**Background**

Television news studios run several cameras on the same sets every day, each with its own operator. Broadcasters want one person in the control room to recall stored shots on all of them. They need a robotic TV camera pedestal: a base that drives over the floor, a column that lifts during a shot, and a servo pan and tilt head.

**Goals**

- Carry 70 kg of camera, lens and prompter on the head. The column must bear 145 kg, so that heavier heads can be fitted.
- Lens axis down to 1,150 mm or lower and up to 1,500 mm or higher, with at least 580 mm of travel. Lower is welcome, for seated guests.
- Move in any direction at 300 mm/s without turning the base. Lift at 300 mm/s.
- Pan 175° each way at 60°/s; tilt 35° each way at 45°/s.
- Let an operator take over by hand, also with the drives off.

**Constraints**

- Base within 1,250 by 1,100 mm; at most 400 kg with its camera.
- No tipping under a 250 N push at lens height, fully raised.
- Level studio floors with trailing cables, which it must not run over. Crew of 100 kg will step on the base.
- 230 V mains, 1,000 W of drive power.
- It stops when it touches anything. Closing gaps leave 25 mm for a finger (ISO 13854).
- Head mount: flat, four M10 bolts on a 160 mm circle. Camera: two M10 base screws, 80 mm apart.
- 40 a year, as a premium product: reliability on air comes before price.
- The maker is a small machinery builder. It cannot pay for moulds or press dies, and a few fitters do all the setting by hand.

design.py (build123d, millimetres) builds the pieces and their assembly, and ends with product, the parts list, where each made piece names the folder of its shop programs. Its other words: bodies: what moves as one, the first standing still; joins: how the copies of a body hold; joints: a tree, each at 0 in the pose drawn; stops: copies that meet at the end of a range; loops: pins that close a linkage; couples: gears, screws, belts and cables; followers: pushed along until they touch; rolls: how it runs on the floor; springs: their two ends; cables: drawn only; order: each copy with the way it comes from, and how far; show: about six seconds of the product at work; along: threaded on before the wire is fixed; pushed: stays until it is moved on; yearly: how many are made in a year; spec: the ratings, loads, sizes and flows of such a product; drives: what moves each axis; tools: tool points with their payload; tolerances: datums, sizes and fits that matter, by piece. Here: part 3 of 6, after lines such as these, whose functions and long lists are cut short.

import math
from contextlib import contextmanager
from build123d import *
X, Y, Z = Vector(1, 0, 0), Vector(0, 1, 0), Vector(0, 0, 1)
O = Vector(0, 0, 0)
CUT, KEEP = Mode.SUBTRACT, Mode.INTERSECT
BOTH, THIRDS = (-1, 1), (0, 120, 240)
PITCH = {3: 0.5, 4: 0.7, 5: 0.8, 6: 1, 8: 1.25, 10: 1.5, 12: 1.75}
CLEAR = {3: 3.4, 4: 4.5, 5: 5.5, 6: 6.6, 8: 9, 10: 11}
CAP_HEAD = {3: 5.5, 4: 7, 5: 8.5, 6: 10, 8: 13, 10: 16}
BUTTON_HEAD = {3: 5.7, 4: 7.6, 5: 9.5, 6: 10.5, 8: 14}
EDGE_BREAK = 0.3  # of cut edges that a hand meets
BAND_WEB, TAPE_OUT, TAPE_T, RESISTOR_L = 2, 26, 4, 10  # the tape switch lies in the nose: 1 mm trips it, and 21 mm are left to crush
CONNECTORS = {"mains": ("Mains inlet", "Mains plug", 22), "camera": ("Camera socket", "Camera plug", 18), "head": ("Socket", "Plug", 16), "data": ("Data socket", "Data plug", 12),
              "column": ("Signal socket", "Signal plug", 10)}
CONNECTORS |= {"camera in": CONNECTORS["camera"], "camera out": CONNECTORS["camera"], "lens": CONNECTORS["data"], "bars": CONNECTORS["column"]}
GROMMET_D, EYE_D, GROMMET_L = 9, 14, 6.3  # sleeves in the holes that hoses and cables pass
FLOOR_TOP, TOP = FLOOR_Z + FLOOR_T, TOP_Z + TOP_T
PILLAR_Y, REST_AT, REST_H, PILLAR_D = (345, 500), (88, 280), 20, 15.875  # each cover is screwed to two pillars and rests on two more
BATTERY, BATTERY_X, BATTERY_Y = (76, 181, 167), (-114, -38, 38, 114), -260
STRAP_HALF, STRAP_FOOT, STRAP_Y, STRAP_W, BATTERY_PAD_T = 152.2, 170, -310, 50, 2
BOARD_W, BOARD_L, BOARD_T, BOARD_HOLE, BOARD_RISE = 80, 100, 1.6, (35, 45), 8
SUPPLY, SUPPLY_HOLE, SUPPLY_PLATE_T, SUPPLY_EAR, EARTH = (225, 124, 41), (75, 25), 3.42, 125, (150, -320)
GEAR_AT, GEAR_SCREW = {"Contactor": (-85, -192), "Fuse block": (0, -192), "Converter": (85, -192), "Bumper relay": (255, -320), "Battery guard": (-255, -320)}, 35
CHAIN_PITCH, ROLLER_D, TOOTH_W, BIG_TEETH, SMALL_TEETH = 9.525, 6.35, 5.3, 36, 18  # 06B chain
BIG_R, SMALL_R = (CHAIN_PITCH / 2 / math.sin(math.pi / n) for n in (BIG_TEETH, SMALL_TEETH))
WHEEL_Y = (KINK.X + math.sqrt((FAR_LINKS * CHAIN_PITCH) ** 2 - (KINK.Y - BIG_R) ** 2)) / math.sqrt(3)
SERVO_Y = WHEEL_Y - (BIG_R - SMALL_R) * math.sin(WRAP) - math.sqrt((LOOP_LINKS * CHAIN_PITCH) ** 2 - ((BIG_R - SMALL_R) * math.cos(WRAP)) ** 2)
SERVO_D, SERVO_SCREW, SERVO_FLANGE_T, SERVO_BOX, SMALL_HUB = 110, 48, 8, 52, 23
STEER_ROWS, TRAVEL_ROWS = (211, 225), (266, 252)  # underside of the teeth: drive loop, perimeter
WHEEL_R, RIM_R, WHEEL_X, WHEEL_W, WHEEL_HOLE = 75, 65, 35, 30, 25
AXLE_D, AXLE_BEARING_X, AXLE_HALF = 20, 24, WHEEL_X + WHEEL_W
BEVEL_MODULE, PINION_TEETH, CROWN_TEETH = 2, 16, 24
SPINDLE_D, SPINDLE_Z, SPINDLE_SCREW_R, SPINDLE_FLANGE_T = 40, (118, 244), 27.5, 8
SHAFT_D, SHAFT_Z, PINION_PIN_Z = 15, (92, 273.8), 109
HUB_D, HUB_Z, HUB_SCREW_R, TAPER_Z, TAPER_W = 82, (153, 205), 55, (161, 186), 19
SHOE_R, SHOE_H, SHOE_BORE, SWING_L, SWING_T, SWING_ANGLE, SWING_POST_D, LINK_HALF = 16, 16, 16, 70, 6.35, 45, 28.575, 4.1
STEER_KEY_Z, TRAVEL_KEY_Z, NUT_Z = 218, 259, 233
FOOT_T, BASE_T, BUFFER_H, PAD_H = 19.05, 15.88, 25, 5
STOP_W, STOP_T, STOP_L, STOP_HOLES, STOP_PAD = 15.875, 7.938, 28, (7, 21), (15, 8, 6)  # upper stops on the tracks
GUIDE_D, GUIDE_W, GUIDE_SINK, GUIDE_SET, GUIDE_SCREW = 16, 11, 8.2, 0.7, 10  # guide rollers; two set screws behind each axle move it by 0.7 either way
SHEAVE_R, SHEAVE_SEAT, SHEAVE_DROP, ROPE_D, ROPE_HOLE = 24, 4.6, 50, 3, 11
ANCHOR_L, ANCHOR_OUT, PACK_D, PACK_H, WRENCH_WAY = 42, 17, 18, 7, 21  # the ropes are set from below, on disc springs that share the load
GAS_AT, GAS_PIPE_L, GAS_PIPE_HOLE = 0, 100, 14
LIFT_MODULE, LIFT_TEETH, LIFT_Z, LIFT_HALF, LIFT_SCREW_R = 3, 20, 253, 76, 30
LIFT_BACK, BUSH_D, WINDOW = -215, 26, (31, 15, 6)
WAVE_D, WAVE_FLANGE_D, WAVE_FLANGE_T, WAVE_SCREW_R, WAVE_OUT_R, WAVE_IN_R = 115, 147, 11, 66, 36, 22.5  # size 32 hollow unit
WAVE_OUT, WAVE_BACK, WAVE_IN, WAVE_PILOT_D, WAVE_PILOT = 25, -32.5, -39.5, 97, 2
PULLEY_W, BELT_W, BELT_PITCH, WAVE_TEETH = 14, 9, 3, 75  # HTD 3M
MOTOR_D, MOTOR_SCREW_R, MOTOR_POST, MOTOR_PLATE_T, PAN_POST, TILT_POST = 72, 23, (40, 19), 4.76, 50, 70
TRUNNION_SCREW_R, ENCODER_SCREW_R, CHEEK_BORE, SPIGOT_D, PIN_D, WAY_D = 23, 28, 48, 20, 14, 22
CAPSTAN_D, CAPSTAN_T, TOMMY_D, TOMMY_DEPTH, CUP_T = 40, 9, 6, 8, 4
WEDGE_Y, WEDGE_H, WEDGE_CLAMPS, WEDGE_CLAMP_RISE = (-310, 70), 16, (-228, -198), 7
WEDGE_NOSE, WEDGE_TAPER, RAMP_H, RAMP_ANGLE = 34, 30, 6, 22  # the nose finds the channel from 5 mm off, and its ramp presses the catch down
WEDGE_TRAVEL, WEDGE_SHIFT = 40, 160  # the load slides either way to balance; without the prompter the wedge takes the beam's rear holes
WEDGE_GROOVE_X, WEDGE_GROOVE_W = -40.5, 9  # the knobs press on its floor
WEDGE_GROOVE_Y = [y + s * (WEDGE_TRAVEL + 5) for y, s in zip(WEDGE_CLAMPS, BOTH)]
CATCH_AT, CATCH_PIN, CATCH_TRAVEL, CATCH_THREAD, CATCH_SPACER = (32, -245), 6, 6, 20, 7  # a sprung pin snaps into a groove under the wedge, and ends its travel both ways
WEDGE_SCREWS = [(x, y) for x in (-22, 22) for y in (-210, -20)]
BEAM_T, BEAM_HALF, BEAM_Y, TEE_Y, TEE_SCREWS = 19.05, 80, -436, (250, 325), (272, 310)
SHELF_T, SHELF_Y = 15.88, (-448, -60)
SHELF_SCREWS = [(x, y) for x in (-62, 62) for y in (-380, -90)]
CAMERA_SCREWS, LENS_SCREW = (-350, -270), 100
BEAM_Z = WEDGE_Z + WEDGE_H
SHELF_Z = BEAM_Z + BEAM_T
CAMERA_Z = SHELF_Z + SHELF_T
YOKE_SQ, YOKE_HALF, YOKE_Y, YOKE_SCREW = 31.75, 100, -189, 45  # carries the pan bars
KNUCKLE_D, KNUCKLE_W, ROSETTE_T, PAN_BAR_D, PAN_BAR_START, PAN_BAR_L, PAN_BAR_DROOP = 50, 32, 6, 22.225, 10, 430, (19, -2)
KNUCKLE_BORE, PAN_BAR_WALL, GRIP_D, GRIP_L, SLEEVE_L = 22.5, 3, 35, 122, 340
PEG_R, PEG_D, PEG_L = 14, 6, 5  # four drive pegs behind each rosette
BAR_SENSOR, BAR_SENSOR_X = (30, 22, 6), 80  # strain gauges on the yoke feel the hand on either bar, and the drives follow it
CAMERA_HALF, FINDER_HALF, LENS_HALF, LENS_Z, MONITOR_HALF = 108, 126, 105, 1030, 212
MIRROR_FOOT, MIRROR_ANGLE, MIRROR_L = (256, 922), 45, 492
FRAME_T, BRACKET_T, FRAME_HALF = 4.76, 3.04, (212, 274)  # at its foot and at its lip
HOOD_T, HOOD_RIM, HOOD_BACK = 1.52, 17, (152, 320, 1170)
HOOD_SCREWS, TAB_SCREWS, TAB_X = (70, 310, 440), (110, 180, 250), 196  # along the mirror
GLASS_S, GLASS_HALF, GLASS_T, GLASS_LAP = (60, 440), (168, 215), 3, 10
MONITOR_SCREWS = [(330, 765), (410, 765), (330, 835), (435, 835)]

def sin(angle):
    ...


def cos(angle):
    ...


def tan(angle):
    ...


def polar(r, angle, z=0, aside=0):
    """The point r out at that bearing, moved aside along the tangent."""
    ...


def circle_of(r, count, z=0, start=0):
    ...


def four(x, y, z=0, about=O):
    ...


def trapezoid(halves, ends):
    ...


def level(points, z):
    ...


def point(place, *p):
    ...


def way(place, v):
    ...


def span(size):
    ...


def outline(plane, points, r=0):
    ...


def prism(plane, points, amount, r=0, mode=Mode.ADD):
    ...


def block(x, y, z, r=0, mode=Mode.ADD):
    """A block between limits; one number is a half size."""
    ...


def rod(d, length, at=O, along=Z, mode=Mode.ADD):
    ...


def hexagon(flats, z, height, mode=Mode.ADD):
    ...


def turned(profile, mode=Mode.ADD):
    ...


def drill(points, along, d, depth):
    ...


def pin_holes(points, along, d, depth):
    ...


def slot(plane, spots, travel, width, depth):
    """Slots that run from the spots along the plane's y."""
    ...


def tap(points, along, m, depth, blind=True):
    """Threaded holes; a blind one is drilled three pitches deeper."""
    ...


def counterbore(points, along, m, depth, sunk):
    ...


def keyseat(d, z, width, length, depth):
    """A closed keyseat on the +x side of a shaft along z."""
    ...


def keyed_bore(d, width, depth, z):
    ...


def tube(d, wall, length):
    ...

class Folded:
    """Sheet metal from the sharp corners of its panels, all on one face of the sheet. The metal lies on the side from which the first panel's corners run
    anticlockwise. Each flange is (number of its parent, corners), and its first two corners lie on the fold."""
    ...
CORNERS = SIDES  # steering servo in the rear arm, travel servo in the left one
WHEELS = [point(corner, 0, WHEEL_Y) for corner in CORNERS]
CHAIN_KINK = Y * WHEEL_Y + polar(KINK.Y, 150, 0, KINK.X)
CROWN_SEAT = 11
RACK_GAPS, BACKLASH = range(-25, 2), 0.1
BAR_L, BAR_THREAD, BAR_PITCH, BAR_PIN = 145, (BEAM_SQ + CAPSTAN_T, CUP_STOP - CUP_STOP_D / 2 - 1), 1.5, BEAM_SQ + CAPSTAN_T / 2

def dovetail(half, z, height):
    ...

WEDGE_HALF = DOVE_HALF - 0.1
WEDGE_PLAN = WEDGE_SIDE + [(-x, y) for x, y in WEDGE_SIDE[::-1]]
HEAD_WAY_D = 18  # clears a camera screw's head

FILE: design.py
def make_wedge_plate():
    with BuildPart() as wedge:
        prism(Plane.XZ.offset(-WEDGE_Y[1]), dovetail(WEDGE_HALF, 0, WEDGE_H), WEDGE_Y[1] - WEDGE_Y[0])
        prism(Plane.XY, WEDGE_PLAN, WEDGE_H, mode=KEEP)
        side_view(WEDGE_HALF, [(WEDGE_Y[0], 0), (WEDGE_Y[0] + RAMP_H / tan(RAMP_ANGLE), 0), (WEDGE_Y[0], RAMP_H)], mode=CUT)
        slot(Plane.XY, [Vector(CATCH_AT) - Y * WEDGE_TRAVEL], 2 * WEDGE_TRAVEL, CATCH_PIN + 1, CATCH_TRAVEL)
        drill([Y * (y + shift) for y in CAMERA_SCREWS for shift in (0, WEDGE_SHIFT) if y + shift > WEDGE_Y[0]], Z, HEAD_WAY_D, WEDGE_H)
        with BuildSketch(Plane.YZ.offset(WEDGE_GROOVE_X)):
            with Locations((sum(WEDGE_GROOVE_Y) / 2, WEDGE_CLAMP_RISE)):
                RectangleRounded(WEDGE_GROOVE_Y[1] - WEDGE_GROOVE_Y[0], WEDGE_GROOVE_W, 4)
        extrude(amount=-10, mode=CUT)
        tap(level(WEDGE_SCREWS, 0), Z, 8, WEDGE_H, blind=False)
    return wedge.part


def make_prompter_beam():
    right = [(BEAM_HALF, BEAM_Y), (BEAM_HALF, TEE_Y[0] - 40), (BEAM_HALF + 40, TEE_Y[0]), (MONITOR_HALF, TEE_Y[0]), (MONITOR_HALF, TEE_Y[1])]
    with BuildPart() as beam:
        prism(Plane.XY, right + [(-x, y) for x, y in right[::-1]], BEAM_T, 5)
        block(45, (135, 235), (0, BEAM_T), 15, CUT)
        counterbore([p - Y * shift for p in level(WEDGE_SCREWS, BEAM_T) for shift in (0, WEDGE_SHIFT)], -Z, 8, BEAM_T, 8.5)
        tap(level(SHELF_SCREWS, 0), Z, 6, BEAM_T, blind=False)
        drill([Y * y for y in (*CAMERA_SCREWS, LENS_SCREW)], Z, CLEAR[10], BEAM_T)
        for s in BOTH:
            tap([(s * MONITOR_HALF, y, BEAM_T / 2) for y in TEE_SCREWS], X * -s, 8, 15)
    return beam.part


def make_camera_plate():
    with BuildPart() as plate:
        block(CAMERA_HALF, SHELF_Y, (0, SHELF_T), 14)
        block(85, (SHELF_Y[0] + 16, SHELF_Y[0] + 40), (0, SHELF_T), 11, CUT)  # hand hold
        counterbore(level(SHELF_SCREWS, SHELF_T), -Z, 6, SHELF_T, 7)
        drill([Y * y for y in CAMERA_SCREWS], Z, CLEAR[10], SHELF_T)
    return plate.part


def make_pan_bar_yoke():
    with BuildPart() as yoke:
        block(YOKE_HALF, YOKE_SQ / 2, YOKE_SQ / 2)
        for s in BOTH:
            tap([(s * YOKE_SCREW, 0, YOKE_SQ / 2)], -Z, 8, 15)
            tap([X * s * YOKE_HALF], X * -s, 10, 25)
            pin_holes([(s * YOKE_HALF, p.X, p.Y) for p in circle_of(PEG_R, 4, 0, 45)], X * -s, PEG_D, PEG_L + 0.5)
    return yoke.part


KNUCKLE = [(5.25, 0), (KNUCKLE_D / 2, 0, 1), (KNUCKLE_D / 2, KNUCKLE_W, 3), (5.25, KNUCKLE_W)]


def make_pan_bar_knuckle():
    with BuildPart() as knuckle:
        turned(KNUCKLE)
        drill([(PAN_BAR_START, 0, KNUCKLE_W / 2)], X, KNUCKLE_BORE, KNUCKLE_D / 2)
        pin_holes(circle_of(PEG_R, 4, 0, 45), Z, PEG_D, PEG_L + 0.5)
    return knuckle.part


def make_pan_bar():
    return tube(PAN_BAR_D, PAN_BAR_WALL, PAN_BAR_L)


def make_pan_bar_grip():
    return tube(GRIP_D, (GRIP_D - PAN_BAR_D) / 2, GRIP_L)


def make_pan_bar_sleeve():
    return tube(GRIP_D, (GRIP_D - PAN_BAR_D) / 2, SLEEVE_L)


# ---- Prompter

MIRROR = Pos(0, *MIRROR_FOOT) * Rot(MIRROR_ANGLE, 0, 0)  # on the frame's hood side: y runs up the mirror, z into the hood


def frame_half(s):
    return FRAME_HALF[0] + (FRAME_HALF[1] - FRAME_HALF[0]) * s / MIRROR_L


HOOD_HOLES = [(side * (frame_half(s) - 6.5), s) for side in BOTH for s in HOOD_SCREWS]
TAB_HOLES = [(side * TAB_X, s) for side in BOTH for s in TAB_SCREWS]


def make_mirror_frame():
    with BuildPart() as frame:
        prism(Plane.XY, trapezoid(FRAME_HALF, (0, MIRROR_L)), FRAME_T, 3)
        prism(Plane.XY, trapezoid([h - GLASS_LAP for h in GLASS_HALF], (GLASS_S[0] + GLASS_LAP, GLASS_S[1] - GLASS_LAP)), FRAME_T, 8, CUT)
        tap(level(HOOD_HOLES + TAB_HOLES, 0), Z, 4, FRAME_T, blind=False)
    return frame.part


def make_mirror_pad():
    with BuildPart() as pad:
        prism(Plane.XY, trapezoid(GLASS_HALF, GLASS_S), 1, 3)
        prism(Plane.XY, trapezoid([h - GLASS_LAP for h in GLASS_HALF], (GLASS_S[0] + GLASS_LAP, GLASS_S[1] - GLASS_LAP)), 1, 8, CUT)
    return pad.part


def make_mirror():
    with BuildPart() as glass:
        prism(Plane.XY, trapezoid(GLASS_HALF, GLASS_S), GLASS_T, 3)
    return glass.part


def hood_sheet():
    """A roof, a back and two sides with rims, drawn on the mirror's plane."""
    peak = point(MIRROR.inverse(), *HOOD_BACK)
    lip, back, foot = ([Vector(s * x, y, z) for s in BOTH] for x, y, z in ((FRAME_HALF[1] - HOOD_RIM, MIRROR_L, 0), peak, (FRAME_HALF[0] - HOOD_RIM, 0, 0)))
    toward = lambda a, b, d: a + (b - a).normalized() * d
    rear = [back[0] + X * 2, back[1] - X * 2, toward(foot[1], back[1], 2) - X * 2, toward(foot[0], back[0], 2) + X * 2]
    rims = []
    for k, s in enumerate(BOTH):
        a, b = toward(lip[k], foot[k], 22), toward(foot[k], lip[k], 22)
        rims.append((k + 1, [a, b, b + X * s * HOOD_RIM, a + X * s * HOOD_RIM]))
    return Folded(HOOD_T, 2, [lip[1], lip[0], back[0], back[1]], *[(0, [lip[k], back[k], foot[k]]) for k in (0, 1)], (0, rear), *rims)


def make_prompter_hood(edge=EDGE_BREAK):
    sheet = hood_sheet()
    with BuildPart() as hood:
        sheet.fold()
        prism(Plane(origin=-sheet.normals[3], x_dir=X, z_dir=sheet.normals[3]), trapezoid((92, 92), (36, 196)), HOOD_T + 2, 12, CUT)  # the lens looks through here
        sheet.break_edges(hood, edge)
        drill(level(HOOD_HOLES, 0), Z, 5.5, HOOD_T)
    return hood.part


def bracket_sheet(hand=1):
    """A side plate for the monitor, with a tab under the mirror frame."""
    x = MONITOR_HALF + BRACKET_T
    tab = [point(MIRROR, hand * u, s, -FRAME_T) for u, s in ((x, 285), (x, 90), (TAB_X - 10, 90), (TAB_X - 10, 285))]
    side = [(hand * x, y, z) for y, z in ((250, 905), (250, 880), (284, 735), (420, 728), (460, 850))] + tab[:2] + [point(MIRROR, hand * x, 90, -16), (hand * x, 262, 914)]
    return Folded(BRACKET_T, 4, side[::-hand], (0, tab))


def make_right_bracket(edge=EDGE_BREAK):
    sheet = bracket_sheet()
    with BuildPart() as bracket:
        sheet.fold()
        sheet.break_edges(bracket, edge)
        drill([(MONITOR_HALF, y, z) for y, z in MONITOR_SCREWS], X, CLEAR[6], BRACKET_T)
        drill([(MONITOR_HALF, y, BEAM_Z + BEAM_T / 2) for y in TEE_SCREWS], X, CLEAR[8], BRACKET_T)
        drill([point(MIRROR, TAB_X, s) for s in TAB_SCREWS], way(MIRROR, -Z), 5.5, 2 * FRAME_T)
    return bracket.part


def make_left_bracket(edge=EDGE_BREAK):
    with BuildPart() as bracket:
        add(make_right_bracket(edge))
        mirror(about=Plane.YZ, mode=Mode.REPLACE)
    return bracket.part


# ---- Camera gear, bought

def side_view(half, points, r=0, mode=Mode.ADD):
    x0, x1 = span(half)
    prism(Plane.YZ.offset(x0), points, x1 - x0, r, mode)


def bent_rod(d, corners, r):
    with BuildLine() as path:
        FilletPolyline(*corners, radius=r)
    with BuildSketch(Plane(origin=corners[0], z_dir=Vector(corners[1]) - Vector(corners[0]))) as section:
        Circle(d / 2)
    sweep(section.sketch, path.wire())


CAMERA_Y, CAMERA_TOP, FINDER_Z, FINDER_BACK, CAMERA_PLUG = (-388, -50), 1122, 1172, -352, (-85, -128, 946)
PANEL_Y, RAIL_Z = CAMERA_Y[0] + 6, (980, 1016)


def make_camera_body():
    back, front = CAMERA_Y
    with BuildPart() as camera:
        side_view(CAMERA_HALF, [(front, 960), (-162, 960), (-178, CAMERA_Z), (back, CAMERA_Z), (back, CAMERA_TOP), (front, CAMERA_TOP)])
        chamfer(camera.edges().filter_by(Axis.Y).group_by(Axis.Z)[-1], 10)
        chamfer(camera.faces().sort_by(Axis.Y)[0].edges(), 4)
        block(85, (-180, -62), (CAMERA_Z, 962))  # connector bay
        block((-90, 84), (back, PANEL_Y), (950, 1106), mode=CUT)  # control panel
        block((CAMERA_HALF, CAMERA_HALF + 20), (back + 4, -260), (981, 1112), 5)  # side unit
        block((CAMERA_HALF + 18, CAMERA_HALF + 34), (back + 6, -350), (984, 1020), 3)  # its connector
        block((CAMERA_HALF, CAMERA_HALF + 3), CAMERA_Y, RAIL_Z, mode=CUT)
        drill([CAMERA_PLUG], X, CONNECTORS["camera"][2], 12)
        for s in BOTH:
            rod(24, 8, (s * CAMERA_HALF, -289, 1096), X * s)  # side panel catches
            skin = lambda depth: (s * CAMERA_HALF - depth, s * CAMERA_HALF + depth)
            block(skin(8), (-142, -66), (1044, 1066), mode=CUT)  # finger recess behind the handle
            block(skin(1), (-372, -370), (CAMERA_Z, CAMERA_TOP), mode=CUT)  # side panel seams
            block(skin(1), (-172, -170), (RAIL_Z[1], CAMERA_TOP), mode=CUT)
        tap([(0, y, CAMERA_Z) for y in CAMERA_SCREWS], Z, 10, 14, blind=False)
    return camera.part


def make_camera_rail():
    """The rubbing strip along the camera's side."""
    with BuildPart() as rail:
        block(1.5, (CAMERA_Y[0] + 5, CAMERA_Y[1]), RAIL_Z)
        block(1.5, (-102, -100), RAIL_Z, mode=CUT)  # the seam of its end cap
        block(0.7, (-102, -100), RAIL_Z)
    return rail.part


def make_camera_panel():
    with BuildPart() as panel:
        block((-86, 80), (PANEL_Y - 1, PANEL_Y), (954, 1102))
        block((22, 76), (PANEL_Y - 2.5, PANEL_Y), (960, 1040))  # blanking plate
        rod(6, 4.5, [(x, PANEL_Y, z) for x in (30, 68) for z in (970, 1012)], -Y)
        rod(17, 14, [(x, PANEL_Y, z) for x in (-70, -36) for z in (968, 992, 1016, 1056, 1082)] + [(36, PANEL_Y, 1060)], -Y)
        rod(9, 10, [(-2, PANEL_Y, z) for z in (968, 992, 1016, 1056, 1082)], -Y)
        for z in (1078, 1092):
            block((22, 72), (PANEL_Y - 5, PANEL_Y), (z, z + 8))
    return panel.part


def make_camera_handles():
    with BuildPart() as handles:
        block(70, (-168, -54), (CAMERA_TOP, CAMERA_TOP + 20), 6)
        for s in BOTH:
            x, z = s * (CAMERA_HALF + 15), CAMERA_TOP + 12
            bent_rod(13, [(s * 60, -62, z), (x, -62, z), (x, -62, 1038), (x, -160, 1038), (x, -160, z), (s * 60, -160, z)], 18)
        rod(13, 50, (-58, -66, CAMERA_TOP + 15))  # cue lamp post
        block((-66, -14), (-74, -58), (CAMERA_TOP + 62, CAMERA_TOP + 76), 3)
    return handles.part


def make_viewfinder_base():
    with BuildPart() as base:
        block(96, (-372, -172), (CAMERA_TOP, CAMERA_TOP + 16), 10)
        block(85, (-350, -215), (CAMERA_TOP, FINDER_Z), 20)
    return base.part


def make_viewfinder_case():
    with BuildPart() as case:
        side_view(FINDER_HALF, [(-120, 1312), (FINDER_BACK, 1326), (FINDER_BACK, FINDER_Z), (-219, FINDER_Z), (-120, 1233)])
        fillet(case.edges().filter_by(lambda edge: edge.center().Y > FINDER_BACK + 1), 6)
        block(55, (-150, -124), (1305, 1334), 4)  # tally lamp
        for s in BOTH:
            side_view((s * FINDER_HALF - 2, s * FINDER_HALF + 2), [(-130, 1285), (-130, 1271), (-340, 1267), (-340, 1281)], mode=CUT)
            rod(52, 16, (s * (FINDER_HALF - 3), -264, 1252), X * s)  # tilt lock
            side_view((s * (FINDER_HALF + 8) - 5, s * (FINDER_HALF + 8) + 5), [(-258, 1240), (-272, 1240), (-274, 1216), (-264, 1216)], 3)  # its lever
            block((s * FINDER_HALF - 1, s * FINDER_HALF + 1), (-346, -344.5), (FINDER_Z, 1326), mode=CUT)  # cover seam
    return case.part


def make_viewfinder_bezel():
    with BuildPart() as bezel:
        prism(Plane.XZ.offset(-FINDER_BACK), trapezoid((FINDER_HALF, FINDER_HALF), (FINDER_Z, 1326)), 9, 6)
        block(58, (FINDER_BACK - 9, FINDER_BACK), (1202, 1288), mode=CUT)
        rod(12, 9, [(105, FINDER_BACK - 9, z) for z in (1232, 1266)], -Y)
    return bezel.part


def make_viewfinder_screen():
    with BuildPart() as screen:
        block(58, (FINDER_BACK - 7, FINDER_BACK), (1202, 1288))
    return screen.part


def make_viewfinder_handle():
    with BuildPart() as handle:
        side_view(110, [(FINDER_BACK - 9, 1202), (FINDER_BACK - 9, 1180), (-442, 1144), (-450, 1158)])
        block(98, (-432, FINDER_BACK), (1100, 1250), mode=CUT)
    return handle.part


LENS_Y, LENS_HIGH = (10, 183), (944, 1122)


def make_lens():
    with BuildPart() as lens:
        block(LENS_HALF, LENS_Y, LENS_HIGH)
        fillet(lens.edges().filter_by(Axis.Y).group_by(Axis.Z)[-1], 22)
        block(98, (-30, LENS_Y[0]), (950, 1120), 4)  # hanger
        rod(130, 22, (0, CAMERA_Y[1], LENS_Z), Y)
        block(40, (LENS_SCREW - 30, LENS_SCREW + 30), (SHELF_Z, 950), 6)  # support foot
        for s in BOTH:
            side_view((s * LENS_HALF - 8, s * LENS_HALF + 8), [(28, 1078), (170, 1078), (170, 1096), (28, 1096)], 6, CUT)  # finger grips
            rod(14, 6, (s * (LENS_HALF - 8), 42, 1087), X * s)  # cover screws
            block((s * 98 - 3, s * 98 + 3), (-20, -8), (1058, 1112), mode=CUT)  # hanger slots
        rod(16, 14, [(-98, -12, z) for z in (968, 1008)], -X)
        tap([(0, LENS_SCREW, SHELF_Z)], Z, 10, 14, blind=False)
    return lens.part


def make_lens_hood():
    wall = lambda z: MIRROR_FOOT[0] + (z - MIRROR_FOOT[1]) * (HOOD_BACK[1] - MIRROR_FOOT[0]) / (HOOD_BACK[2] - MIRROR_FOOT[1]) - 3
    with BuildPart() as hood:
        side_view(LENS_HALF, [(LENS_Y[1], z) for z in LENS_HIGH] + [(wall(z), z) for z in LENS_HIGH[::-1]])
        block(LENS_HALF - 4, (LENS_Y[1], 400), (LENS_HIGH[0] + 4, LENS_HIGH[1] - 4), mode=CUT)
    return hood.part


MONITOR_TOP = 852


def make_monitor():
    with BuildPart() as monitor:
        side_view(MONITOR_HALF, [(306, 745), (378, 622), (548, 618), (566, MONITOR_TOP), (306, MONITOR_TOP)], 5)
        for s in BOTH:
            tap([(s * MONITOR_HALF, y, z) for y, z in MONITOR_SCREWS], X * -s, 6, 12, blind=False)
    return monitor.part


def make_monitor_screen():
    with BuildPart() as screen:
        block(MONITOR_HALF - 4, (332, 562), (MONITOR_TOP, MONITOR_TOP + 20), 8)
        block(170, (345, 550), (MONITOR_TOP + 12, MONITOR_TOP + 20), 20, CUT)
    return screen.part


def make_zoom_demand():
    with BuildPart() as demand:
        rod(40, 30, Z * -15)
        rod(30, 30, O, X)
        rod(46, 100, X * 24, X)
        rod(PAN_BAR_D, 40, Z * -20, mode=CUT)
    return demand.part


# ---- Standard parts

SOCKET = {3: (2.5, 2), 4: (3, 2.5), 5: (4, 3), 6: (5, 4), 8: (6, 5), 10: (8, 6)}  # keys of cap screws, and of button and countersunk ones


def make_cap_screw(m, length):
    with BuildPart() as screw:
        turned([(0, -length), (m / 2, -length, m / 10), (m / 2, 0), (CAP_HEAD[m] / 2, 0), (CAP_HEAD[m] / 2, m, m / 10), (0, m)])
        hexagon(SOCKET[m][0], m / 2, m, CUT)
    return screw.part


def make_button_screw(m, length):
    r, h = BUTTON_HEAD[m] / 2, 0.55 * m
    with BuildPart() as screw:
        turned([(0, -length), (m / 2, -length, m / 10), (m / 2, 0), (r, 0), (r, 0.2 * h), (0.78 * r, 0.65 * h), (0.48 * r, h), (0, h)])
        hexagon(SOCKET[m][1], 0.35 * h, h, CUT)
    return screw.part


def make_countersunk_screw(m, length):
    with BuildPart() as screw:
        turned([(0, -length), (m / 2, -length, m / 10), (m / 2, -0.62 * m), (1.12 * m, 0), (0, 0)])
        hexagon(SOCKET[m][1], -0.44 * m, m, CUT)
    return screw.part


def make_hexagon_screw(m, length):
    with BuildPart() as screw:
        turned([(0, -length), (m / 2, -length, m / 10), (m / 2, 0), (0, 0)])
        hexagon(CAP_HEAD[m], 0, round(0.66 * m, 1))
    return screw.part


def make_set_screw(m, length):
    with BuildPart() as screw:
        turned([(0, -length), (m / 2, -length, m / 8), (m / 2, 0), (0, 0)])
        hexagon(m / 2, -0.58 * m, m, CUT)
    return screw.part


def make_ring(bore_d, d, width):
    """Washers, spacers, bushes, inserts, seals and magnetic rings."""
    return tube(d, (d - bore_d) / 2, width)


def make_inner_ring(bore_d, d, width):
    return tube(bore_d + 0.32 * (d - bore_d), 0.16 * (d - bore_d), width)


def make_outer_ring(bore_d, d, width):
    return tube(d, 0.34 * (d - bore_d) - 0.02, width)


def make_taper_bearing_cone():
    with BuildPart() as cone:
        turned([(SPINDLE_D / 2, 0), (25, 0), (25, 1.5), (31.5, 1.5), (31.5, 4.5), (28, 18), (SPINDLE_D / 2, 18)])
    return cone.part

def make_taper_bearing_cup():
    with BuildPart() as cup:
        turned([(31.52, 4.5), (34, 4.5), (34, TAPER_W), (28.02, TAPER_W), (28.02, 18)])
    return cup.part


def make_pin(d, length):
    with BuildPart() as pin:
        turned([(0, 0), (d / 2, 0, 0.5), (d / 2, length, 0.5), (0, length)])
    return pin.part


def make_key(width, height, length):
    with BuildPart() as key:
        with BuildSketch(Plane.YZ):
            SlotOverall(length, width, rotation=90)
        extrude(amount=height)
    return key.part


def make_standoff(m, length):
    with BuildPart() as post:
        hexagon(CAP_HEAD[m], 0, length)
        rod(m, 2 * m, Z * -2 * m)
        drill([Z * length], -Z, m, 2 * m)
    return post.part


BUSH_BORE, BUSH_L, BUSH_FLANGE, BUSH_T, BUSH_CH = 20, 15, 32, 3, 0.6


def make_flanged_bush():
    with BuildPart() as bush:
        with Locations((0, 0, BUSH_T - BUSH_L)):
            Cylinder(BUSH_D / 2, BUSH_L, align=(Align.CENTER, Align.CENTER, Align.MIN))
        Cylinder(BUSH_FLANGE / 2, BUSH_T, align=(Align.CENTER, Align.CENTER, Align.MIN))
        Cylinder(BUSH_BORE / 2, 3 * BUSH_L, mode=Mode.SUBTRACT)
        rims = bush.edges().filter_by(GeomType.CIRCLE).group_by(Axis.Z)
        chamfer(rims[0] + rims[-1], BUSH_CH)
    return bush.part


def make_lock_nut():
    with BuildPart() as nut:
        turned([(SPINDLE_D / 2, 0), (29, 0), (29, 9, 2), (SPINDLE_D / 2, 9)])
        with PolarLocations(29, 4):
            Box(5, 6, 20, mode=CUT)
    return nut.part


def make_piston_seal():
    with BuildPart() as ring:
        Torus(30.5, 1.75)
    return ring.part


def make_buffer(height):
    with BuildPart() as buffer:
        rod(20, height)
        rod(6, 10, Z * -10)
    return buffer.part


def make_guide_roller():
    with BuildPart() as roller:
        turned([(5.02, -GUIDE_W / 2), (GUIDE_D / 2, -GUIDE_W / 2, 1), (GUIDE_D / 2, GUIDE_W / 2, 1), (5.02, GUIDE_W / 2)])
    return roller.part


def make_follower_stud():
    """Its eccentric is set to the measured bore before the stage is nested, and is drawn in the middle"""
    with BuildPart() as stud:
        turned([(0, -6.5), (6.5, -6.5), (6.5, -5.6), (5, -5.6), (5, 5.6), (6.5, 5.6), (6.5, 6.5), (3, 6.5), (3, 15), (0, 15)])
        hexagon(4, -6.5, 3, CUT)
    return stud.part


def make_roller_axle():
    with BuildPart() as axle:
        turned([(0, -12), (2.5, -12), (2.5, -6.1), (6, -6.1), (6, -5.6), (5, -5.6), (5, 5.6), (6, 5.6), (6, 6.1), (2.5, 6.1), (2.5, 12), (0, 12)])
    return axle.part


def make_sheave():
    root = SHEAVE_R - ROPE_D / 2 - 0.1
    with BuildPart() as sheave:
        turned([(5.02, -4), (SHEAVE_R + 2, -4), (SHEAVE_R + 2, -2.8), (root, -ROPE_D / 2), (root, ROPE_D / 2), (SHEAVE_R + 2, 2.8), (SHEAVE_R + 2, 4), (5.02, 4)])
    return sheave.part


def make_sheave_hub():
    with BuildPart() as hub:
        turned([(0, -5.5), (7, -5.5), (7, -4.1), (5, -4.1), (5, 4.1), (7.5, 4.1), (7.5, SHEAVE_SEAT), (5, SHEAVE_SEAT), (5, SHEAVE_SEAT + 7.5, 0.5), (0, SHEAVE_SEAT + 7.5)])
        hexagon(5, -5.5, 4, CUT)
    return hub.part


TERMINAL_H, SWAGE_L = 20, 17


def make_rope_terminal():
    with BuildPart() as terminal:
        hexagon(7, 0, TERMINAL_H)
        rod(6, 14, Z * -14)
    return terminal.part


def make_rope_anchor():
    with BuildPart() as anchor:
        hexagon(7, 0, TERMINAL_H)
        rod(6, ANCHOR_L, Z * -ANCHOR_L)
        hexagon(3, -ANCHOR_L, 3, CUT)
        drill([Z * TERMINAL_H], -Z, ROPE_D, SWAGE_L)
    return anchor.part


def make_insert_nut():
    with BuildPart() as nut:
        hexagon(10, 0, 5.2)
        turned([(0, 5.2), (4.7, 5.2), (4.7, 7, 0.7), (0, 7)])
        drill([O], Z, 6, 7)
    return nut.part


def make_stop_pad():
    with BuildPart() as pad:
        block(STOP_PAD[0] / 2, STOP_PAD[1] / 2, (0, STOP_PAD[2]))
    return pad.part


# ---- Drive parts, bought

def sprocket_row(teeth, z, first=0):
    """A row of 06B teeth, with a gap at the bearing first."""
    r, seat = CHAIN_PITCH / 2 / math.sin(math.pi / teeth), ROLLER_D / 2 + 0.05
    gaps = [first + 360 * k / teeth for k in range(teeth + 1)]
    with BuildSketch(Plane.XY.offset(z)) as row:
        with BuildLine():
            for a, b in zip(gaps, gaps[1:]):
                flank = lambda angle, s: polar(r - seat * cos(60), angle, 0, s * seat * sin(60))
                ThreePointArc(flank(a, -1), polar(r - seat, a), flank(a, 1))
                Polyline(flank(a, 1), polar(r + 2, (a + b) / 2, 0, -0.4), polar(r + 2, (a + b) / 2, 0, 0.4), flank(b, -1))
        make_face()
    extrude(row.sketch, amount=TOOTH_W, dir=Z)


def make_steering_sprocket():
    low, high = min(STEER_ROWS), max(STEER_ROWS)
    with BuildPart() as sprocket:
        turned([(0, HUB_Z[1]), (26, HUB_Z[1]), (26, low - 4), (35, low - 4), (35, NUT_Z), (0, NUT_Z)])
        for z in (low, high):
            sprocket_row(BIG_TEETH, z)
        keyed_bore(SPINDLE_D, 12, 3.3, (HUB_Z[1], NUT_Z))
    return sprocket.part


def make_travel_sprocket():
    low, high = SPINDLE_Z[1], SHAFT_Z[1] + 0.2
    with BuildPart() as sprocket:
        turned([(0, low), (9.5, low), (9.5, low + 2), (20, low + 2), (20, high), (0, high)])
        for z in TRAVEL_ROWS:
            sprocket_row(BIG_TEETH, z)
        keyed_bore(SHAFT_D, 5, 2.3, (low, high))
    return sprocket.part


def make_servo_sprocket():
    with BuildPart() as sprocket:
        rod(36, SMALL_HUB, Z * -SMALL_HUB)
        sprocket_row(SMALL_TEETH, 0, 10)
        keyed_bore(20, 6, 2.8, (-SMALL_HUB, TOOTH_W))
    return sprocket.part


def chain(arcs):
    """A roller chain round (centre, radius, first bearing, last bearing, degrees a pitch) arcs; its side plates are drawn as two bands"""
    pins = []
    for (centre, r, a, b, step), (after, r2, a2, _, _) in zip(arcs, arcs[1:] + arcs[:1]):
        leave, meet = centre + polar(r, b), after + polar(r2, a2)
        links = round((meet - leave).length / CHAIN_PITCH)
        pins += [centre + polar(r, angle) for angle in range(a, b, step)] + [leave + (meet - leave) * k / links for k in range(links)]
    with BuildSketch() as band:
        for out, mode in ((LINK_HALF, Mode.ADD), (-LINK_HALF, CUT)):
            with BuildLine():
                for (centre, r, a, b, _), (after, r2, a2, _, _) in zip(arcs, arcs[1:] + arcs[:1]):
                    if b > a:
                        ThreePointArc(*[centre + polar(r + out, angle) for angle in (a, (a + b) / 2, b)])
                    Line(centre + polar(r + out, b), after + polar(r2 + out, a2))
            make_face(mode=mode)
    with BuildPart() as loop:
        for s in BOTH:
            extrude(Pos(0, 0, s * 2.86) * band.sketch, amount=2, dir=Z * s)
        rod(ROLLER_D, 5.72, [p - Z * 2.86 for p in pins])
    return loop.part


def make_perimeter_chain():
    return chain([arc for centre, corner, a in zip(WHEELS, CORNERS, THIRDS) for arc in ((centre, BIG_R, a + 30, a + 140, 10), (point(corner, CHAIN_KINK), 0, a + 150, a + 150, 10))])


def make_loop_chain():
    return chain([(Y * WHEEL_Y, BIG_R, -10, 190, 10), (Y * SERVO_Y, SMALL_R, 190, 350, 20)])


def bevel_teeth(teeth, mate, first, z):
    """Straight bevel teeth whose cones meet in the origin, with a tooth at the bearing first."""
    cone, reach = math.atan2(teeth, mate), BEVEL_MODULE * math.hypot(teeth, mate) / 2
    base = math.asin(math.sin(cone) * cos(20))
    roll = lambda g: math.acos(min(1, math.cos(g) / math.cos(base))) / math.sin(base) - math.acos(min(1, math.tan(base) / math.tan(g)))
    half = lambda g: 90 / teeth - math.degrees(1.5 * BACKLASH / (BEVEL_MODULE * teeth) + roll(g) - roll(cone))
    flank = [cone + math.atan(h * BEVEL_MODULE / reach) for h in (-1.25, -0.5, 0.2, 0.95)]
    sides = [(g, -half(g)) for g in flank] + [(g, half(g)) for g in flank[::-1]]
    loft([outline(Plane.XY.offset(h), [polar(h * math.tan(g), first + 360 * k / teeth + a) for k in range(teeth) for g, a in sides]) for h in z], ruled=True)


def make_bevel_pinion():
    top = SPINDLE_Z[0] - WHEEL_R
    with BuildPart() as gear:
        bevel_teeth(PINION_TEETH, CROWN_TEETH, 0, (17, 23.5))
        turned([(0, 23.5), (12, 23.5), (12, top - 1), (9.5, top - 1), (9.5, top), (0, top)])
        drill([O], Z, SHAFT_D, top)
        drill([(-12, 0, PINION_PIN_Z - WHEEL_R)], X, 4, 24)
    return gear.part


def make_crown_gear():
    with BuildPart() as gear:
        bevel_teeth(CROWN_TEETH, PINION_TEETH, 180 / CROWN_TEETH, (CROWN_SEAT, 17))
        rod(50, 30, mode=KEEP)
        turned([(0, 17), (16, 17), (16, AXLE_BEARING_X - 0.5), (11.8, AXLE_BEARING_X - 0.5), (11.8, AXLE_BEARING_X), (0, AXLE_BEARING_X)])
        keyed_bore(AXLE_D, 6, 2.8, (0, AXLE_BEARING_X))
    return gear.part


ROTOR_SHAFT_D, AIR_GAP, ROTOR_PLAY = 10, 0.5, 0.05
DISC_ROTOR, LIFT_ROTOR = (96, (-76, -66), -124), (42, (-148, -78), -184)  # the armature's diameter and ends, and the shaft's tail in brake and encoder
SERVO_SINK, LIFT_SINK = 15, 50  # how deep the outputs lie in their gearboxes


def rotor_profile(d, ends, tail, tip, gap=0, play=0):
    """An armature on its shaft, whose tip ends just under the gearbox's output; with gap and play, its room in the case. The planet stages' teeth are left off"""
    shaft, drum, low, high = ROTOR_SHAFT_D / 2 + play, d / 2 + gap, ends[0] - gap, ends[1] + gap
    return [(0, tail - gap), (shaft, tail - gap), (shaft, low), (drum, low), (drum, high), (shaft, high), (shaft, tip), (0, tip)]


def rotor(*sizes):
    with BuildPart() as armature:
        turned(rotor_profile(*sizes))
    return armature.part


def servo_nose(row):
    return row - SMALL_HUB - 1 - TOP


def base_servo(row):
    """A disc motor with brake and encoder under its flange, and the gearbox above."""
    nose = servo_nose(row)
    with BuildPart() as servo:
        turned([(0, -130), (40, -130, 3), (40, -85), (SERVO_D / 2, -85, 3), (SERVO_D / 2, 0), (35, 0), (35, nose, 2), (0, nose)])
        block(60, 60, (0, SERVO_FLANGE_T), 10)
        drill([Z * nose], -Z, 25.1, SERVO_SINK)
        turned(rotor_profile(*DISC_ROTOR, nose - SERVO_SINK, AIR_GAP, ROTOR_PLAY), CUT)
        with BuildSketch():
            with Locations(*four(SERVO_SCREW, SERVO_SCREW)):
                SlotOverall(14, CLEAR[8], rotation=90)  # tensions the chain
        extrude(amount=SERVO_FLANGE_T, mode=CUT)
        block(16, (-SERVO_BOX, -34), (-122, -92), 3)  # terminal box
    return servo.part


def make_steering_servo():
    return base_servo(STEER_ROWS[0])


def make_travel_servo():
    return base_servo(TRAVEL_ROWS[0])


def make_steering_servo_rotor():
    return rotor(*DISC_ROTOR, servo_nose(STEER_ROWS[0]) - SERVO_SINK)


def make_travel_servo_rotor():
    return rotor(*DISC_ROTOR, servo_nose(TRAVEL_ROWS[0]) - SERVO_SINK)


SERVO_KEY_Z = -9


def make_servo_shaft():
    with BuildPart() as shaft:
        turned([(0, -SMALL_HUB - 15.9), (12.5, -SMALL_HUB - 15.9), (12.5, -SMALL_HUB), (10, -SMALL_HUB), (10, TOOTH_W - 0.2, 0.5), (0, TOOTH_W - 0.2)])
        keyseat(20, SERVO_KEY_Z, 6, 25, 3.5)
        drill([Z * TOOTH_W], -Z, 8, 14)
    return shaft.part


LIFT_SERVO_L = 190


def make_lift_servo():
    with BuildPart() as servo:
        turned([(0, -LIFT_SERVO_L), (30, -LIFT_SERVO_L, 3), (30, -160), (36, -160), (36, -70), (38, -70), (38, 0), (20, 0), (20, 3), (16.05, 3), (16.05, -LIFT_SINK), (0, -LIFT_SINK)])
        turned(rotor_profile(*LIFT_ROTOR, -LIFT_SINK, AIR_GAP, ROTOR_PLAY), CUT)
        drill(circle_of(LIFT_SCREW_R, 4, 0, 45), -Z, 6, 12)
    return servo.part


def make_lift_servo_rotor():
    return rotor(*LIFT_ROTOR, -LIFT_SINK)


def make_lift_servo_output():
    with BuildPart() as sleeve:
        rod(32, 52.9, Z * -49.9)
        keyed_bore(20, 6, 2.8, (-47.5, 3))
    return sleeve.part


def make_wave_housing():
    with BuildPart() as case:
        turned([(22.45, WAVE_BACK), (WAVE_D / 2, WAVE_BACK, 0.8), (WAVE_D / 2, 0), (WAVE_FLANGE_D / 2, 0), (WAVE_FLANGE_D / 2, WAVE_FLANGE_T), (WAVE_D / 2, WAVE_FLANGE_T),
                (WAVE_D / 2, WAVE_OUT - WAVE_PILOT - 1, 0.8), (48.95, WAVE_OUT - WAVE_PILOT - 1), (48.95, 2), (22.45, 2)])
        drill(circle_of(WAVE_SCREW_R, 12, 0, 15), Z, CLEAR[5], WAVE_FLANGE_T)
    return case.part


def make_wave_output():
    with BuildPart() as disc:
        turned([(22.45, 2.3), (WAVE_PILOT_D / 2 - 0.02, 2.3), (WAVE_PILOT_D / 2 - 0.02, WAVE_OUT, 0.5), (22.45, WAVE_OUT)])
        drill(circle_of(WAVE_OUT_R, 12, WAVE_OUT), -Z, 5, 7.5)
    return disc.part


def make_wave_input():
    with BuildPart() as shaft:
        turned([(18, WAVE_IN), (27, WAVE_IN), (27, WAVE_BACK - 0.4), (22, WAVE_BACK - 0.4), (22, WAVE_OUT + 1, 0.5), (18, WAVE_OUT + 1)])
        drill(circle_of(WAVE_IN_R, 6, WAVE_IN), Z, 4, 4.5)
    return shaft.part


def pulley_r(teeth):
    return teeth * BELT_PITCH / (2 * math.pi) - 0.38


def toothed_pulley(teeth):
    r, half, face = pulley_r(teeth), PULLEY_W / 2, BELT_W / 2 + 1
    with BuildPart() as pulley:
        rod(2 * r, 2 * face, Z * -face)
        drill(circle_of(r - 0.3, teeth, -face), Z, 1.8, 2 * face)
        rod(2 * r + 4, half - face, [Z * face, Z * -half])
    return pulley.part


def make_wave_pulley():
    with BuildPart() as pulley:
        add(toothed_pulley(WAVE_TEETH))
        drill([Z * -PULLEY_W / 2], Z, 36, PULLEY_W)
        counterbore(circle_of(WAVE_IN_R, 6, -PULLEY_W / 2), Z, 4, PULLEY_W, 5.8)
    return pulley.part


def d_shaft(z, mode):
    with BuildSketch(Plane.XY.offset(z[0])) as section:
        Circle(4)
        with Locations((4, 0)):
            Rectangle(2, 8, mode=CUT)
    extrude(section.sketch, amount=z[1] - z[0], mode=mode)


def make_motor_pulley(teeth):
    with BuildPart() as pulley:
        add(toothed_pulley(teeth))
        d_shaft(span(PULLEY_W / 2), CUT)
    return pulley.part


def make_belt(teeth, distance):
    """Its teeth are left off"""
    lean = math.degrees(math.acos((pulley_r(WAVE_TEETH) - pulley_r(teeth)) / distance))
    with BuildPart() as belt:
        with BuildSketch():
            for out, mode in ((1.3, Mode.ADD), (0.02, CUT)):
                big = [polar(pulley_r(WAVE_TEETH) + out, a) for a in (lean, 180, -lean)]
                small = [X * distance + polar(pulley_r(teeth) + out, a) for a in (-lean, 0, lean)]
                with BuildLine():
                    ThreePointArc(*big)
                    Line(big[-1], small[0])
                    ThreePointArc(*small)
                    Line(small[-1], big[0])
                make_face(mode=mode)
        extrude(amount=BELT_W / 2, both=True)
    return belt.part


PAN_MOTOR_L, TILT_MOTOR_L, STATOR_L, LEVER_R = 66, 76, 50, (38.5, 40.5)


def make_head_motor(length):
    with BuildPart() as motor:
        turned([(4.05, -2), (12, -2), (12, 0), (MOTOR_D / 2, 0, 1), (MOTOR_D / 2, STATOR_L, 1), (24, STATOR_L), (24, length, 2), (0, length), (0, 12), (4.05, 12)])
        drill(circle_of(MOTOR_SCREW_R, 4, 0, 45), Z, 4, 7)
    return motor.part


def make_tilt_motor():
    """The brake release knob screws down on the lever, and lifts the brake without power."""
    with BuildPart() as motor:
        add(make_head_motor(TILT_MOTOR_L))
        block(6, (-LEVER_R[1], -LEVER_R[0]), (18, STATOR_L + 8))
        block(6, (-LEVER_R[1], -20), (STATOR_L + 6, STATOR_L + 8))
    return motor.part


def make_head_motor_shaft():
    with BuildPart() as shaft:
        rod(8, 20, Z * -8.1)
        d_shaft((-25, -8), Mode.ADD)
    return shaft.part


# ---- Electrical and gas parts, bought

BATTERY_POSTS = [(s * 24, BATTERY[1] / 2 - 13, BATTERY[2] - 8) for s in BOTH]


def make_battery():
    w, length, h = BATTERY
    with BuildPart() as battery:
        block(w / 2, length / 2, (0, h), 4)
        chamfer(battery.edges().group_by(Axis.Z)[-1], 2)
        block(w, (length / 2 - 26, length), (h - 14, h), mode=CUT)
        rod(12, 6, BATTERY_POSTS, -Z)
        drill(BATTERY_POSTS, -Z, 5, 8)
    return battery.part


def make_power_supply():
    length, w, h = SUPPLY
    with BuildPart() as supply:
        block(length / 2, w / 2, (0, h))
        block((length / 2 - 17, length / 2), w / 2 - 2, (18, h), mode=CUT)  # terminals
        drill(four(*SUPPLY_HOLE), Z, 4, 6)
    return supply.part


GEAR_H = {"Contactor": 55, "Fuse block": 30, "Converter": 22, "Bumper relay": 60, "Battery guard": 70}


def make_switchgear(height):
    with BuildPart() as unit:
        block(GEAR_SCREW + 6, 12, (0, 3), 3)
        block(GEAR_SCREW - 7, 20, (0, height), 3)
        drill([X * s * GEAR_SCREW for s in BOTH], Z, CLEAR[5], 3)
    return unit.part


def make_barrel_sensor(d, length):
    with BuildPart() as sensor:
        turned([(0, 0), (d / 2, 0, 0.5), (d / 2, length - 6), (3, length - 6), (3, length), (0, length)])
    return sensor.part


def make_steering_reader():
    with BuildPart() as reader:
        block((-11, 21), 14, (0, 3), 2)
        block((-11, 7), 9, (0, min(STEER_ROWS) - 3 - TOP), 2)
        drill([(14, s * 8, 0) for s in BOTH], Z, CLEAR[5], 3)
    return reader.part


def make_tilt_encoder():
    with BuildPart() as encoder:
        rod(46, 14)
        block(ENCODER_SCREW_R + 5, 5, (0, 2), 3)
        drill([O], Z, 16.1, 14)
        drill(circle_of(ENCODER_SCREW_R, 2), Z, CLEAR[3], 2)
    return encoder.part


SWITCH_BODY, FUSE_H = [(0, -28), (7, -28), (7, -9.5), (8, -9.5), (8, 0), (10, 0), (10, 5)], 14


def make_stop_button():
    with BuildPart() as button:
        turned(SWITCH_BODY + [(7, 5), (7, 13), (15, 13), (15, 27, 4), (0, 27)])
    return button.part


def make_main_switch():
    with BuildPart() as switch:
        turned(SWITCH_BODY + [(8, 5), (8, 10, 1), (0, 10)])
        block(8, 2, (10, 20), 1.5)
    return switch.part


def make_release_button():
    with BuildPart() as button:
        turned(SWITCH_BODY + [(7.5, 5), (7.5, 9, 1), (0, 9)])
    return button.part


def make_battery_fuse():
    with BuildPart() as fuse:
        block(9, 9, (0, FUSE_H), 3)
        rod(5, 7, Z * -7)
    return fuse.part


SOCKET_DEPTH, PLUG_L = 10, 38


def make_socket(m):
    r = m / 2
    with BuildPart() as socket:
        turned([(0, -SOCKET_DEPTH), (r, -SOCKET_DEPTH), (r, 0), (r + 3, 0), (r + 3, 2), (r, 2), (r, 10), (0, 10)])
    return socket.part


PANEL_NUTS = {8: (1.25, 13, 4), 10: (1, 14, 3), 12: (1, 17, 4), 16: (1, 19, 2.5), 18: (1, 24, 4), 22: (1, 27, 4)}  # pitch, flats, height


def make_panel_nut(m):
    _, flats, height = PANEL_NUTS[m]
    with BuildPart() as nut:
        hexagon(flats, 0, height)
        drill([O], Z, m, height)
    return nut.part


def make_plug(m):
    r = m / 2
    with BuildPart() as plug:
        turned([(r, 2), (r + 2.5, 2), (r + 2.5, 14, 1), (r + 1, 14), (r + 1, 20), (r + 2, 20), (r + 2, 24), (r + 1, 24), (r + 1, 28), (min(r, 6), PLUG_L), (0, PLUG_L), (0, 10), (r, 10)])
    return plug.part


def make_gas_fitting(length):
    """Hose nipples and valves, M10 x 1."""
    with BuildPart() as fitting:
        rod(10, 6.5, Z * -6.5)
        hexagon(13, 0, 6)
        rod(9, length)
        drill([Z * -6.5], Z, 4, length + 6.5 if length < 18 else 10)
    return fitting.part


def make_gas_pipe():
    """Brings the ram's port out through the column's wall."""
    with BuildPart() as pipe:
        turned([(2, -6.5), (5, -6.5), (5, 0), (6.25, 0), (6.25, GAS_PIPE_L), (2, GAS_PIPE_L)])
        hexagon(14, GAS_PIPE_L - 8, 8)
        drill([Z * GAS_PIPE_L], -Z, 10, 8)
    return pipe.part


def make_pressure_gauge():
    with BuildPart() as gauge:
        turned([(0, -6), (5, -6), (5, 0), (20, 0, 2), (20, 18, 1), (17, 18), (17, 16), (0, 16)])
        block((-2, 14), 0.8, (16, 17))
    return gauge.part


def make_knob(m, length, d, neck):
    """A fluted knob on a threaded stud."""
    with BuildPart() as knob:
        turned([(0, -length), (m / 2, -length), (m / 2, 0), (0.7 * m, 0), (0.7 * m, neck), (d / 2, neck, 1), (d / 2, neck + 12, 2), (0, neck + 12)])
        drill(circle_of(0.6 * d, 6, neck), Z, 0.34 * d, 12)
    return knob.part


def make_catch_body():
    with BuildPart() as body:
        turned([(0, -CATCH_THREAD), (6, -CATCH_THREAD, 0.9), (6, 0), (0, 0)])
        hexagon(14, 0, 7)
        drill([Z * 7], -Z, CATCH_PIN + 0.06, CATCH_THREAD + 7)
    return body.part


def make_catch_pin():
    r, tip = CATCH_PIN / 2, -CATCH_THREAD - CATCH_TRAVEL
    with BuildPart() as pin:
        turned([(0, tip), (r, tip, 0.5), (r, 7.3), (7.7, 7.3), (8.5, 16), (12.5, 21.5), (12.5, 25), (7, 31.3), (0, 31.3)])
    return pin.part


def make_bar_sensor():
    with BuildPart() as sensor:
        block(BAR_SENSOR[0] / 2, BAR_SENSOR[1] / 2, (0, BAR_SENSOR[2]), 2)
    return sensor.part


def make_rosette():
    """Drawn to the middle of its teeth"""
    with BuildPart() as plate:
        add(make_ring(10.5, 46, ROSETTE_T / 2))
        rod(PEG_D - 0.15, PEG_L, circle_of(PEG_R, 4, -PEG_L, 45))
    return plate.part


WING_L = 60


def make_wing_screw():
    with BuildPart() as screw:
        turned([(0, -WING_L), (5, -WING_L, 1), (5, 0), (11, 0), (9, 16), (0, 16)])
        prism(Plane.XZ.offset(-3), [(-10, 4), (10, 4), (28, 14), (28, 28), (0, 16), (-28, 28), (-28, 14)], 6, 2)
    return screw.part


def make_insert():
    with BuildPart() as insert:
        turned([(2, -8), (2.5, -8), (2.5, 0), (2, 0)])
    return insert.part


def make_grommet(bore_d, d):
    with BuildPart() as sleeve:
        turned([(bore_d / 2, -GROMMET_L), (d / 2, -GROMMET_L, 0.4), (d / 2, 0), (d / 2 + 1.3, 0), (d / 2 + 1.3, 1.5, 0.5), (bore_d / 2, 1.5)])
    return sleeve.part


def make_pan_bar_cap():
    with BuildPart() as cap:
        turned([(0, -10), (PAN_BAR_D / 2 - PAN_BAR_WALL, -10, 1), (PAN_BAR_D / 2 - PAN_BAR_WALL, 0), (PAN_BAR_D / 2, 0), (PAN_BAR_D / 2, 3, 1.5), (0, 3)])
    return cap.part


def make_battery_pad():
    with BuildPart() as pad:
        block(STRAP_HALF - 10, STRAP_W / 2 - 5, (0, BATTERY_PAD_T))
    return pad.part


def make_tape_switch(length):
    with BuildPart() as strip:
        block(length / 2, (TAPE_OUT, TAPE_OUT + TAPE_T), 7)
    return strip.part


def make_amplifier_board():
    with BuildPart() as board:
        block(BOARD_W / 2, BOARD_L / 2, (0, BOARD_T))
        drill(four(*BOARD_HOLE), Z, 3.2, BOARD_T)
    return board.part


def make_control_board():
    return make_amplifier_board()


# ---- Pieces

PIECES = {}
STEEL, SHAFTING, BRIGHT, ALLOY, SHEET, CASTING = "mild steel S235", "steel C45", "free-cutting steel 11SMnPb30", "aluminium 6061-T6", "aluminium 5052-H32", "aluminium A356"
STRONG = "structural steel S355"
PALE, BUFF, OLIVE, DARK, GREY = "#d8cfb4 paint", "#b59c5e paint", "#8c7648 paint", "#1d1519 paint", "dark grey paint"
ZINC, GROUND, BARE, RUBBER = "zinc steel", "bright steel", "aluminium", "black rubber"


def made(material, finish, *names):
    for name in names:
        PIECES[name] = {"folder": name.lower().replace(" ", "_"), "material": material, "finish": finish}


def bought(name, sold_as, grams, material="steel", finish=GROUND, threads=(), **words):
    PIECES[name] = {"bought": sold_as, "material": material, "finish": finish, "grams": grams, **words} | ({"threads": list(threads)} if threads else {})


def threads(male, d, points, run, pitch=None):
    return [{"male": male, "d": d, "pitch": pitch or PITCH[d], "from": Vector(p), "to": Vector(p) + run} for p in points]


made(STEEL, GREY, "Floor plate", "Top plate", "Rib", "Bulkhead", "Post", "Tank tube", "Tank end")
made(STRONG, GREY, "Lift bracket")
made(STEEL, ZINC, "Battery strap", "Board tray", "Supply plate", "Chain arm", "Steering hub", "Ram foot", "Ram rod")
made(STEEL, "#54424a paint", "Long skirt", "Corner skirt")
made(STEEL, OLIVE, "Column base")
made(STRONG, OLIVE, "Column tube")
made(STEEL, "blackened steel", "Outer foot", "Middle foot", "Inner foot", "Ram barrel", "Ram cap", "Stop block", "Sheave seat", "Pan stop lug", "Pan stop shoe", "Tilt stop")
made(STEEL, DARK, "Steering ring", "Ring hub", "Ring spoke")
made(STRONG, DARK, "Cable arm")
made(STRONG, "blackened steel", "Outer stage", "Middle stage", "Inner stage", "Lift rack")
made("wear steel 450 HB", GROUND, "Track", "Inner track", "Bore track")
made(SHAFTING, GROUND, "Axle", "Steering spindle", "Drive shaft", "Trunnion", "Balance bar")
made("alloy steel 42CrMo4", GROUND, "Lift pinion", "Pivot pin", "Cross member")
made(BRIGHT, ZINC, "Pillar", "Spring cup", "Steering chain post", "Travel chain post")
made("spring steel", "blackened steel", "Balance spring")
made("phosphor bronze", "bronze", "Ram piston", "Gib", "Balance capstan")
made("stainless steel 304", "chrome", "Pan bar", "Pan bar knuckle")
made(ALLOY, BARE, "Wheel housing", "Axle cap", "Driven wheel", "Idle wheel", "Bearing cap", "Balance guide", "Motor plate", "Cable liner")
made(ALLOY, DARK, "Column collar", "Outer collar", "Middle collar", "Column block", "Gauge block", "Head plate", "Head foot", "Drive cheek", "Idle cheek", "Wedge adaptor", "Wedge plate", "Prompter beam", "Camera plate")
made(ALLOY, OLIVE, "Tilt platform", "Pan bar yoke")
made(SHEET, PALE, "Tread panel")
made(SHEET, DARK, "Name plate", "Chart holder", "Head shroud", "Mirror frame", "Prompter hood", "Left bracket", "Right bracket")
made(CASTING, PALE, "Corner cover", "Connector cover")
made(CASTING, DARK, "Head body")
made("PA12", BUFF, "Connector box", "Drive casing")
made("PA12", DARK, "Tilt dome", "Amplifier cover", "Cable clamp", "Hand pocket", "Cradle shield")
made("acetal (POM)", "black plastic", "Column wiper", "Outer wiper", "Middle wiper", "Chain shoe")
made("TPU", "#8a5a20 plastic", "Tyre")
made("rubber EPDM", RUBBER, "Long bumper", "Nose bumper", "Wing bumper", "Pan bar sleeve", "Mirror pad")
made("rubber EPDM", "#e2dcc8 plastic", "Tread mat")
made("rubber EPDM", "#7a6238 plastic", "Pan bar grip")
made("FR4", "green plastic", "Amplifier board", "Control board")
PIECES["Balance bar"]["threads"] = threads(True, 12, [Z * -BAR_THREAD[0]], Z * (BAR_THREAD[0] - BAR_THREAD[1]), BAR_PITCH)
PIECES["Spring cup"]["threads"] = threads(False, 12, [Z * CUP_T], Z * -13, BAR_PITCH)

for part, grams in (("inner", 14), ("outer", 37)):
    bought(f"Bearing 16004 {part} ring", "deep groove ball bearing 16004, 20 x 42 x 8, static 4 kN", grams, "bearing steel")
for number in ("6902", "6005"):
    for part in ("inner", "outer"):
        PIECES[f"Bearing {number} {part} ring"] = {"bought": f"BEARING {number}"}
PIECES["Insert M4"] = {"bought": "INSERT M4x8"}
for name, grams in (("Taper bearing cone", 175), ("Taper bearing cup", 95)):
    bought(name, "taper roller bearing 32008, 40 x 68 x 19, static 71 kN", grams, "bearing steel")
for name, grams in (("Ring bearing inner ring", 130), ("Ring bearing outer ring", 190)):
    bought(name, "four-point thin section ball bearing 100 x 125 x 13 with built-in encoder", grams, "bearing steel")
bought("Spindle seal", "shaft seal 45 x 68 x 7", 22, "rubber NBR", RUBBER)
bought("Spindle lock nut", "lock nut KM8, M40 x 1.5, thread lock", 85, threads=threads(False, SPINDLE_D, [O], Z * 9, 1.5))
bought("Bevel pinion", "straight bevel gear, module 2, 16 teeth, hardened, bore 15", 60)
bought("Crown gear", "straight bevel gear, module 2, 24 teeth, hardened, bore 20 with keyway", 65)
bought("Pinion pin", "spring pin ISO 8752 4 x 24", 1.5, "spring steel")
bought("Capstan pin", "spring pin ISO 8752 6 x 24", 3.3, "spring steel")
bought("Cup stop pin", "spring pin ISO 8752 3 x 20", 0.7, "spring steel")
bought("Drag screw", "set screw M4 x 6 with nylon tip and locking patch", 0.4, finish="blackened steel", threads=threads(True, 4, [O], Z * -6))
KEYS = [(6, 6, 12), (6, 6, 22), (6, 6, 25), (6, 6, 45), (5, 5, 22), (12, 8, 22)]
for w, h, length in KEYS:
    bought(f"Key {w}x{h}x{length}", f"parallel key DIN 6885 A {w} x {h} x {length}", round(w * h * length * 0.0073, 1))
bought("Wheel spacer", "spacer ring 20 x 24 x 4", 4)
bought("Shoe sleeve", "steel spacer 8.4 x 16 x 16.5", 19, finish=ZINC)
bought("Wheel bush", "sintered bronze bush 20 x 24, bore E7, outside s7, cut to 32.6", 30, "sintered bronze", "bronze")
bought("Axle washer", "mudguard washer M8, 8.4 x 30 x 2", 10, finish=ZINC)
bought("Large washer M8", "large washer ISO 7093 M8, 8.4 x 24 x 2", 6, finish=ZINC)
bought("Large washer M6", "large washer ISO 7093 M6, 6.4 x 18 x 1.6", 3, finish=ZINC)
bought("Steering sprocket", "double sprocket for two 06B-1 chains, 36 teeth, bore 40 with keyway", 950)
bought("Travel sprocket", "double sprocket for two 06B-1 chains, 36 teeth, bore 15 with keyway", 870)
bought("Servo sprocket", "sprocket 06B-1, 18 teeth, bore 20 with keyway", 150)
bought("Perimeter chain", "roller chain 06B-1, 264 links", 1030, finish="blackened steel")
bought("Loop chain", "roller chain 06B-1, 72 links", 280, finish="blackened steel")
for axis, sold_as in (("Steering", "DC servo motor 48 V 100 W, 0.32 N m, with encoder and planetary gearbox 100 to 1"),
                      ("Travel", "DC servo motor 48 V 200 W, 0.8 N m, with 1000-line encoder, 2 N m brake with hand release and planetary gearbox 20 to 1")):
    bought(f"{axis} servo", sold_as, 4800, finish="black paint")
    bought(f"{axis} servo rotor", sold_as, 400)
    bought(f"{axis} servo shaft", sold_as, 90, threads=threads(False, 8, [Z * (TOOTH_W - 0.2)], Z * -13.8))
LIFT_SERVO = "DC servo motor 48 V 400 W, 0.9 N m at 4300 rpm, with absolute encoder, 2 N m brake and hollow-shaft planetary gearbox 120 to 1"
bought("Lift servo", LIFT_SERVO, 3600, finish="black paint", threads=threads(False, 6, circle_of(LIFT_SCREW_R, 4, 0, 45), Z * -12))
bought("Lift servo rotor", LIFT_SERVO, 700)
bought("Lift servo output", LIFT_SERVO, 210)
bought("Pinion bush", "flanged sintered bush 20 x 26 x 15, flange 32 x 3", 27, "sintered bronze", "bronze")
bought("Piston seal", "O-ring 57 x 3.5", 2, "rubber NBR", RUBBER)
for name, height in (("Base buffer", BUFFER_H), ("Cover rest", REST_H)):
    bought(name, f"rubber buffer 20 x {height} with stud M6 x 10", 13, "rubber NR", RUBBER, threads(True, 6, [O], Z * -10))
bought("Stage buffer", "self-adhesive rubber pad 16 x 5", 1, "rubber NR", RUBBER)
bought("Foot roller", "crowned cam follower roller bearing 16 x 11 with short M6 stud and locking eccentric of 0.5", 10, "bearing steel")
bought("Foot roller stud", "crowned cam follower roller bearing 16 x 11 with short M6 stud and locking eccentric of 0.5", 9, "bearing steel", threads=threads(True, 6, [Z * 6.5], Z * 8.5))
bought("Collar roller", "track roller bearing 16 x 11 on a 5 x 24 axle", 10, "bearing steel")
bought("Collar roller axle", "track roller bearing 16 x 11 on a 5 x 24 axle", 9, "bearing steel")
bought("Sheave", "needle-bearing rope sheave 52 x 8, 3 kN, on a stud M10 x 1", 105)
bought("Sheave hub", "needle-bearing rope sheave 52 x 8, 3 kN, on a stud M10 x 1", 10, threads=threads(True, 10, [Z * SHEAVE_SEAT], Z * 7.5, 1))
bought("Rope terminal", "swivelling stud terminal M6 with thread lock, swaged on 3 mm wire rope 7 x 19, 6 kN", 9, "stainless steel", threads=threads(True, 6, [O], Z * -14))
bought("Rope anchor", "stud terminal M6 x 42 with a socket in its end, swaged on 3 mm wire rope 7 x 19, 6 kN", 15, "stainless steel", threads=threads(True, 6, [O], Z * -ANCHOR_L))
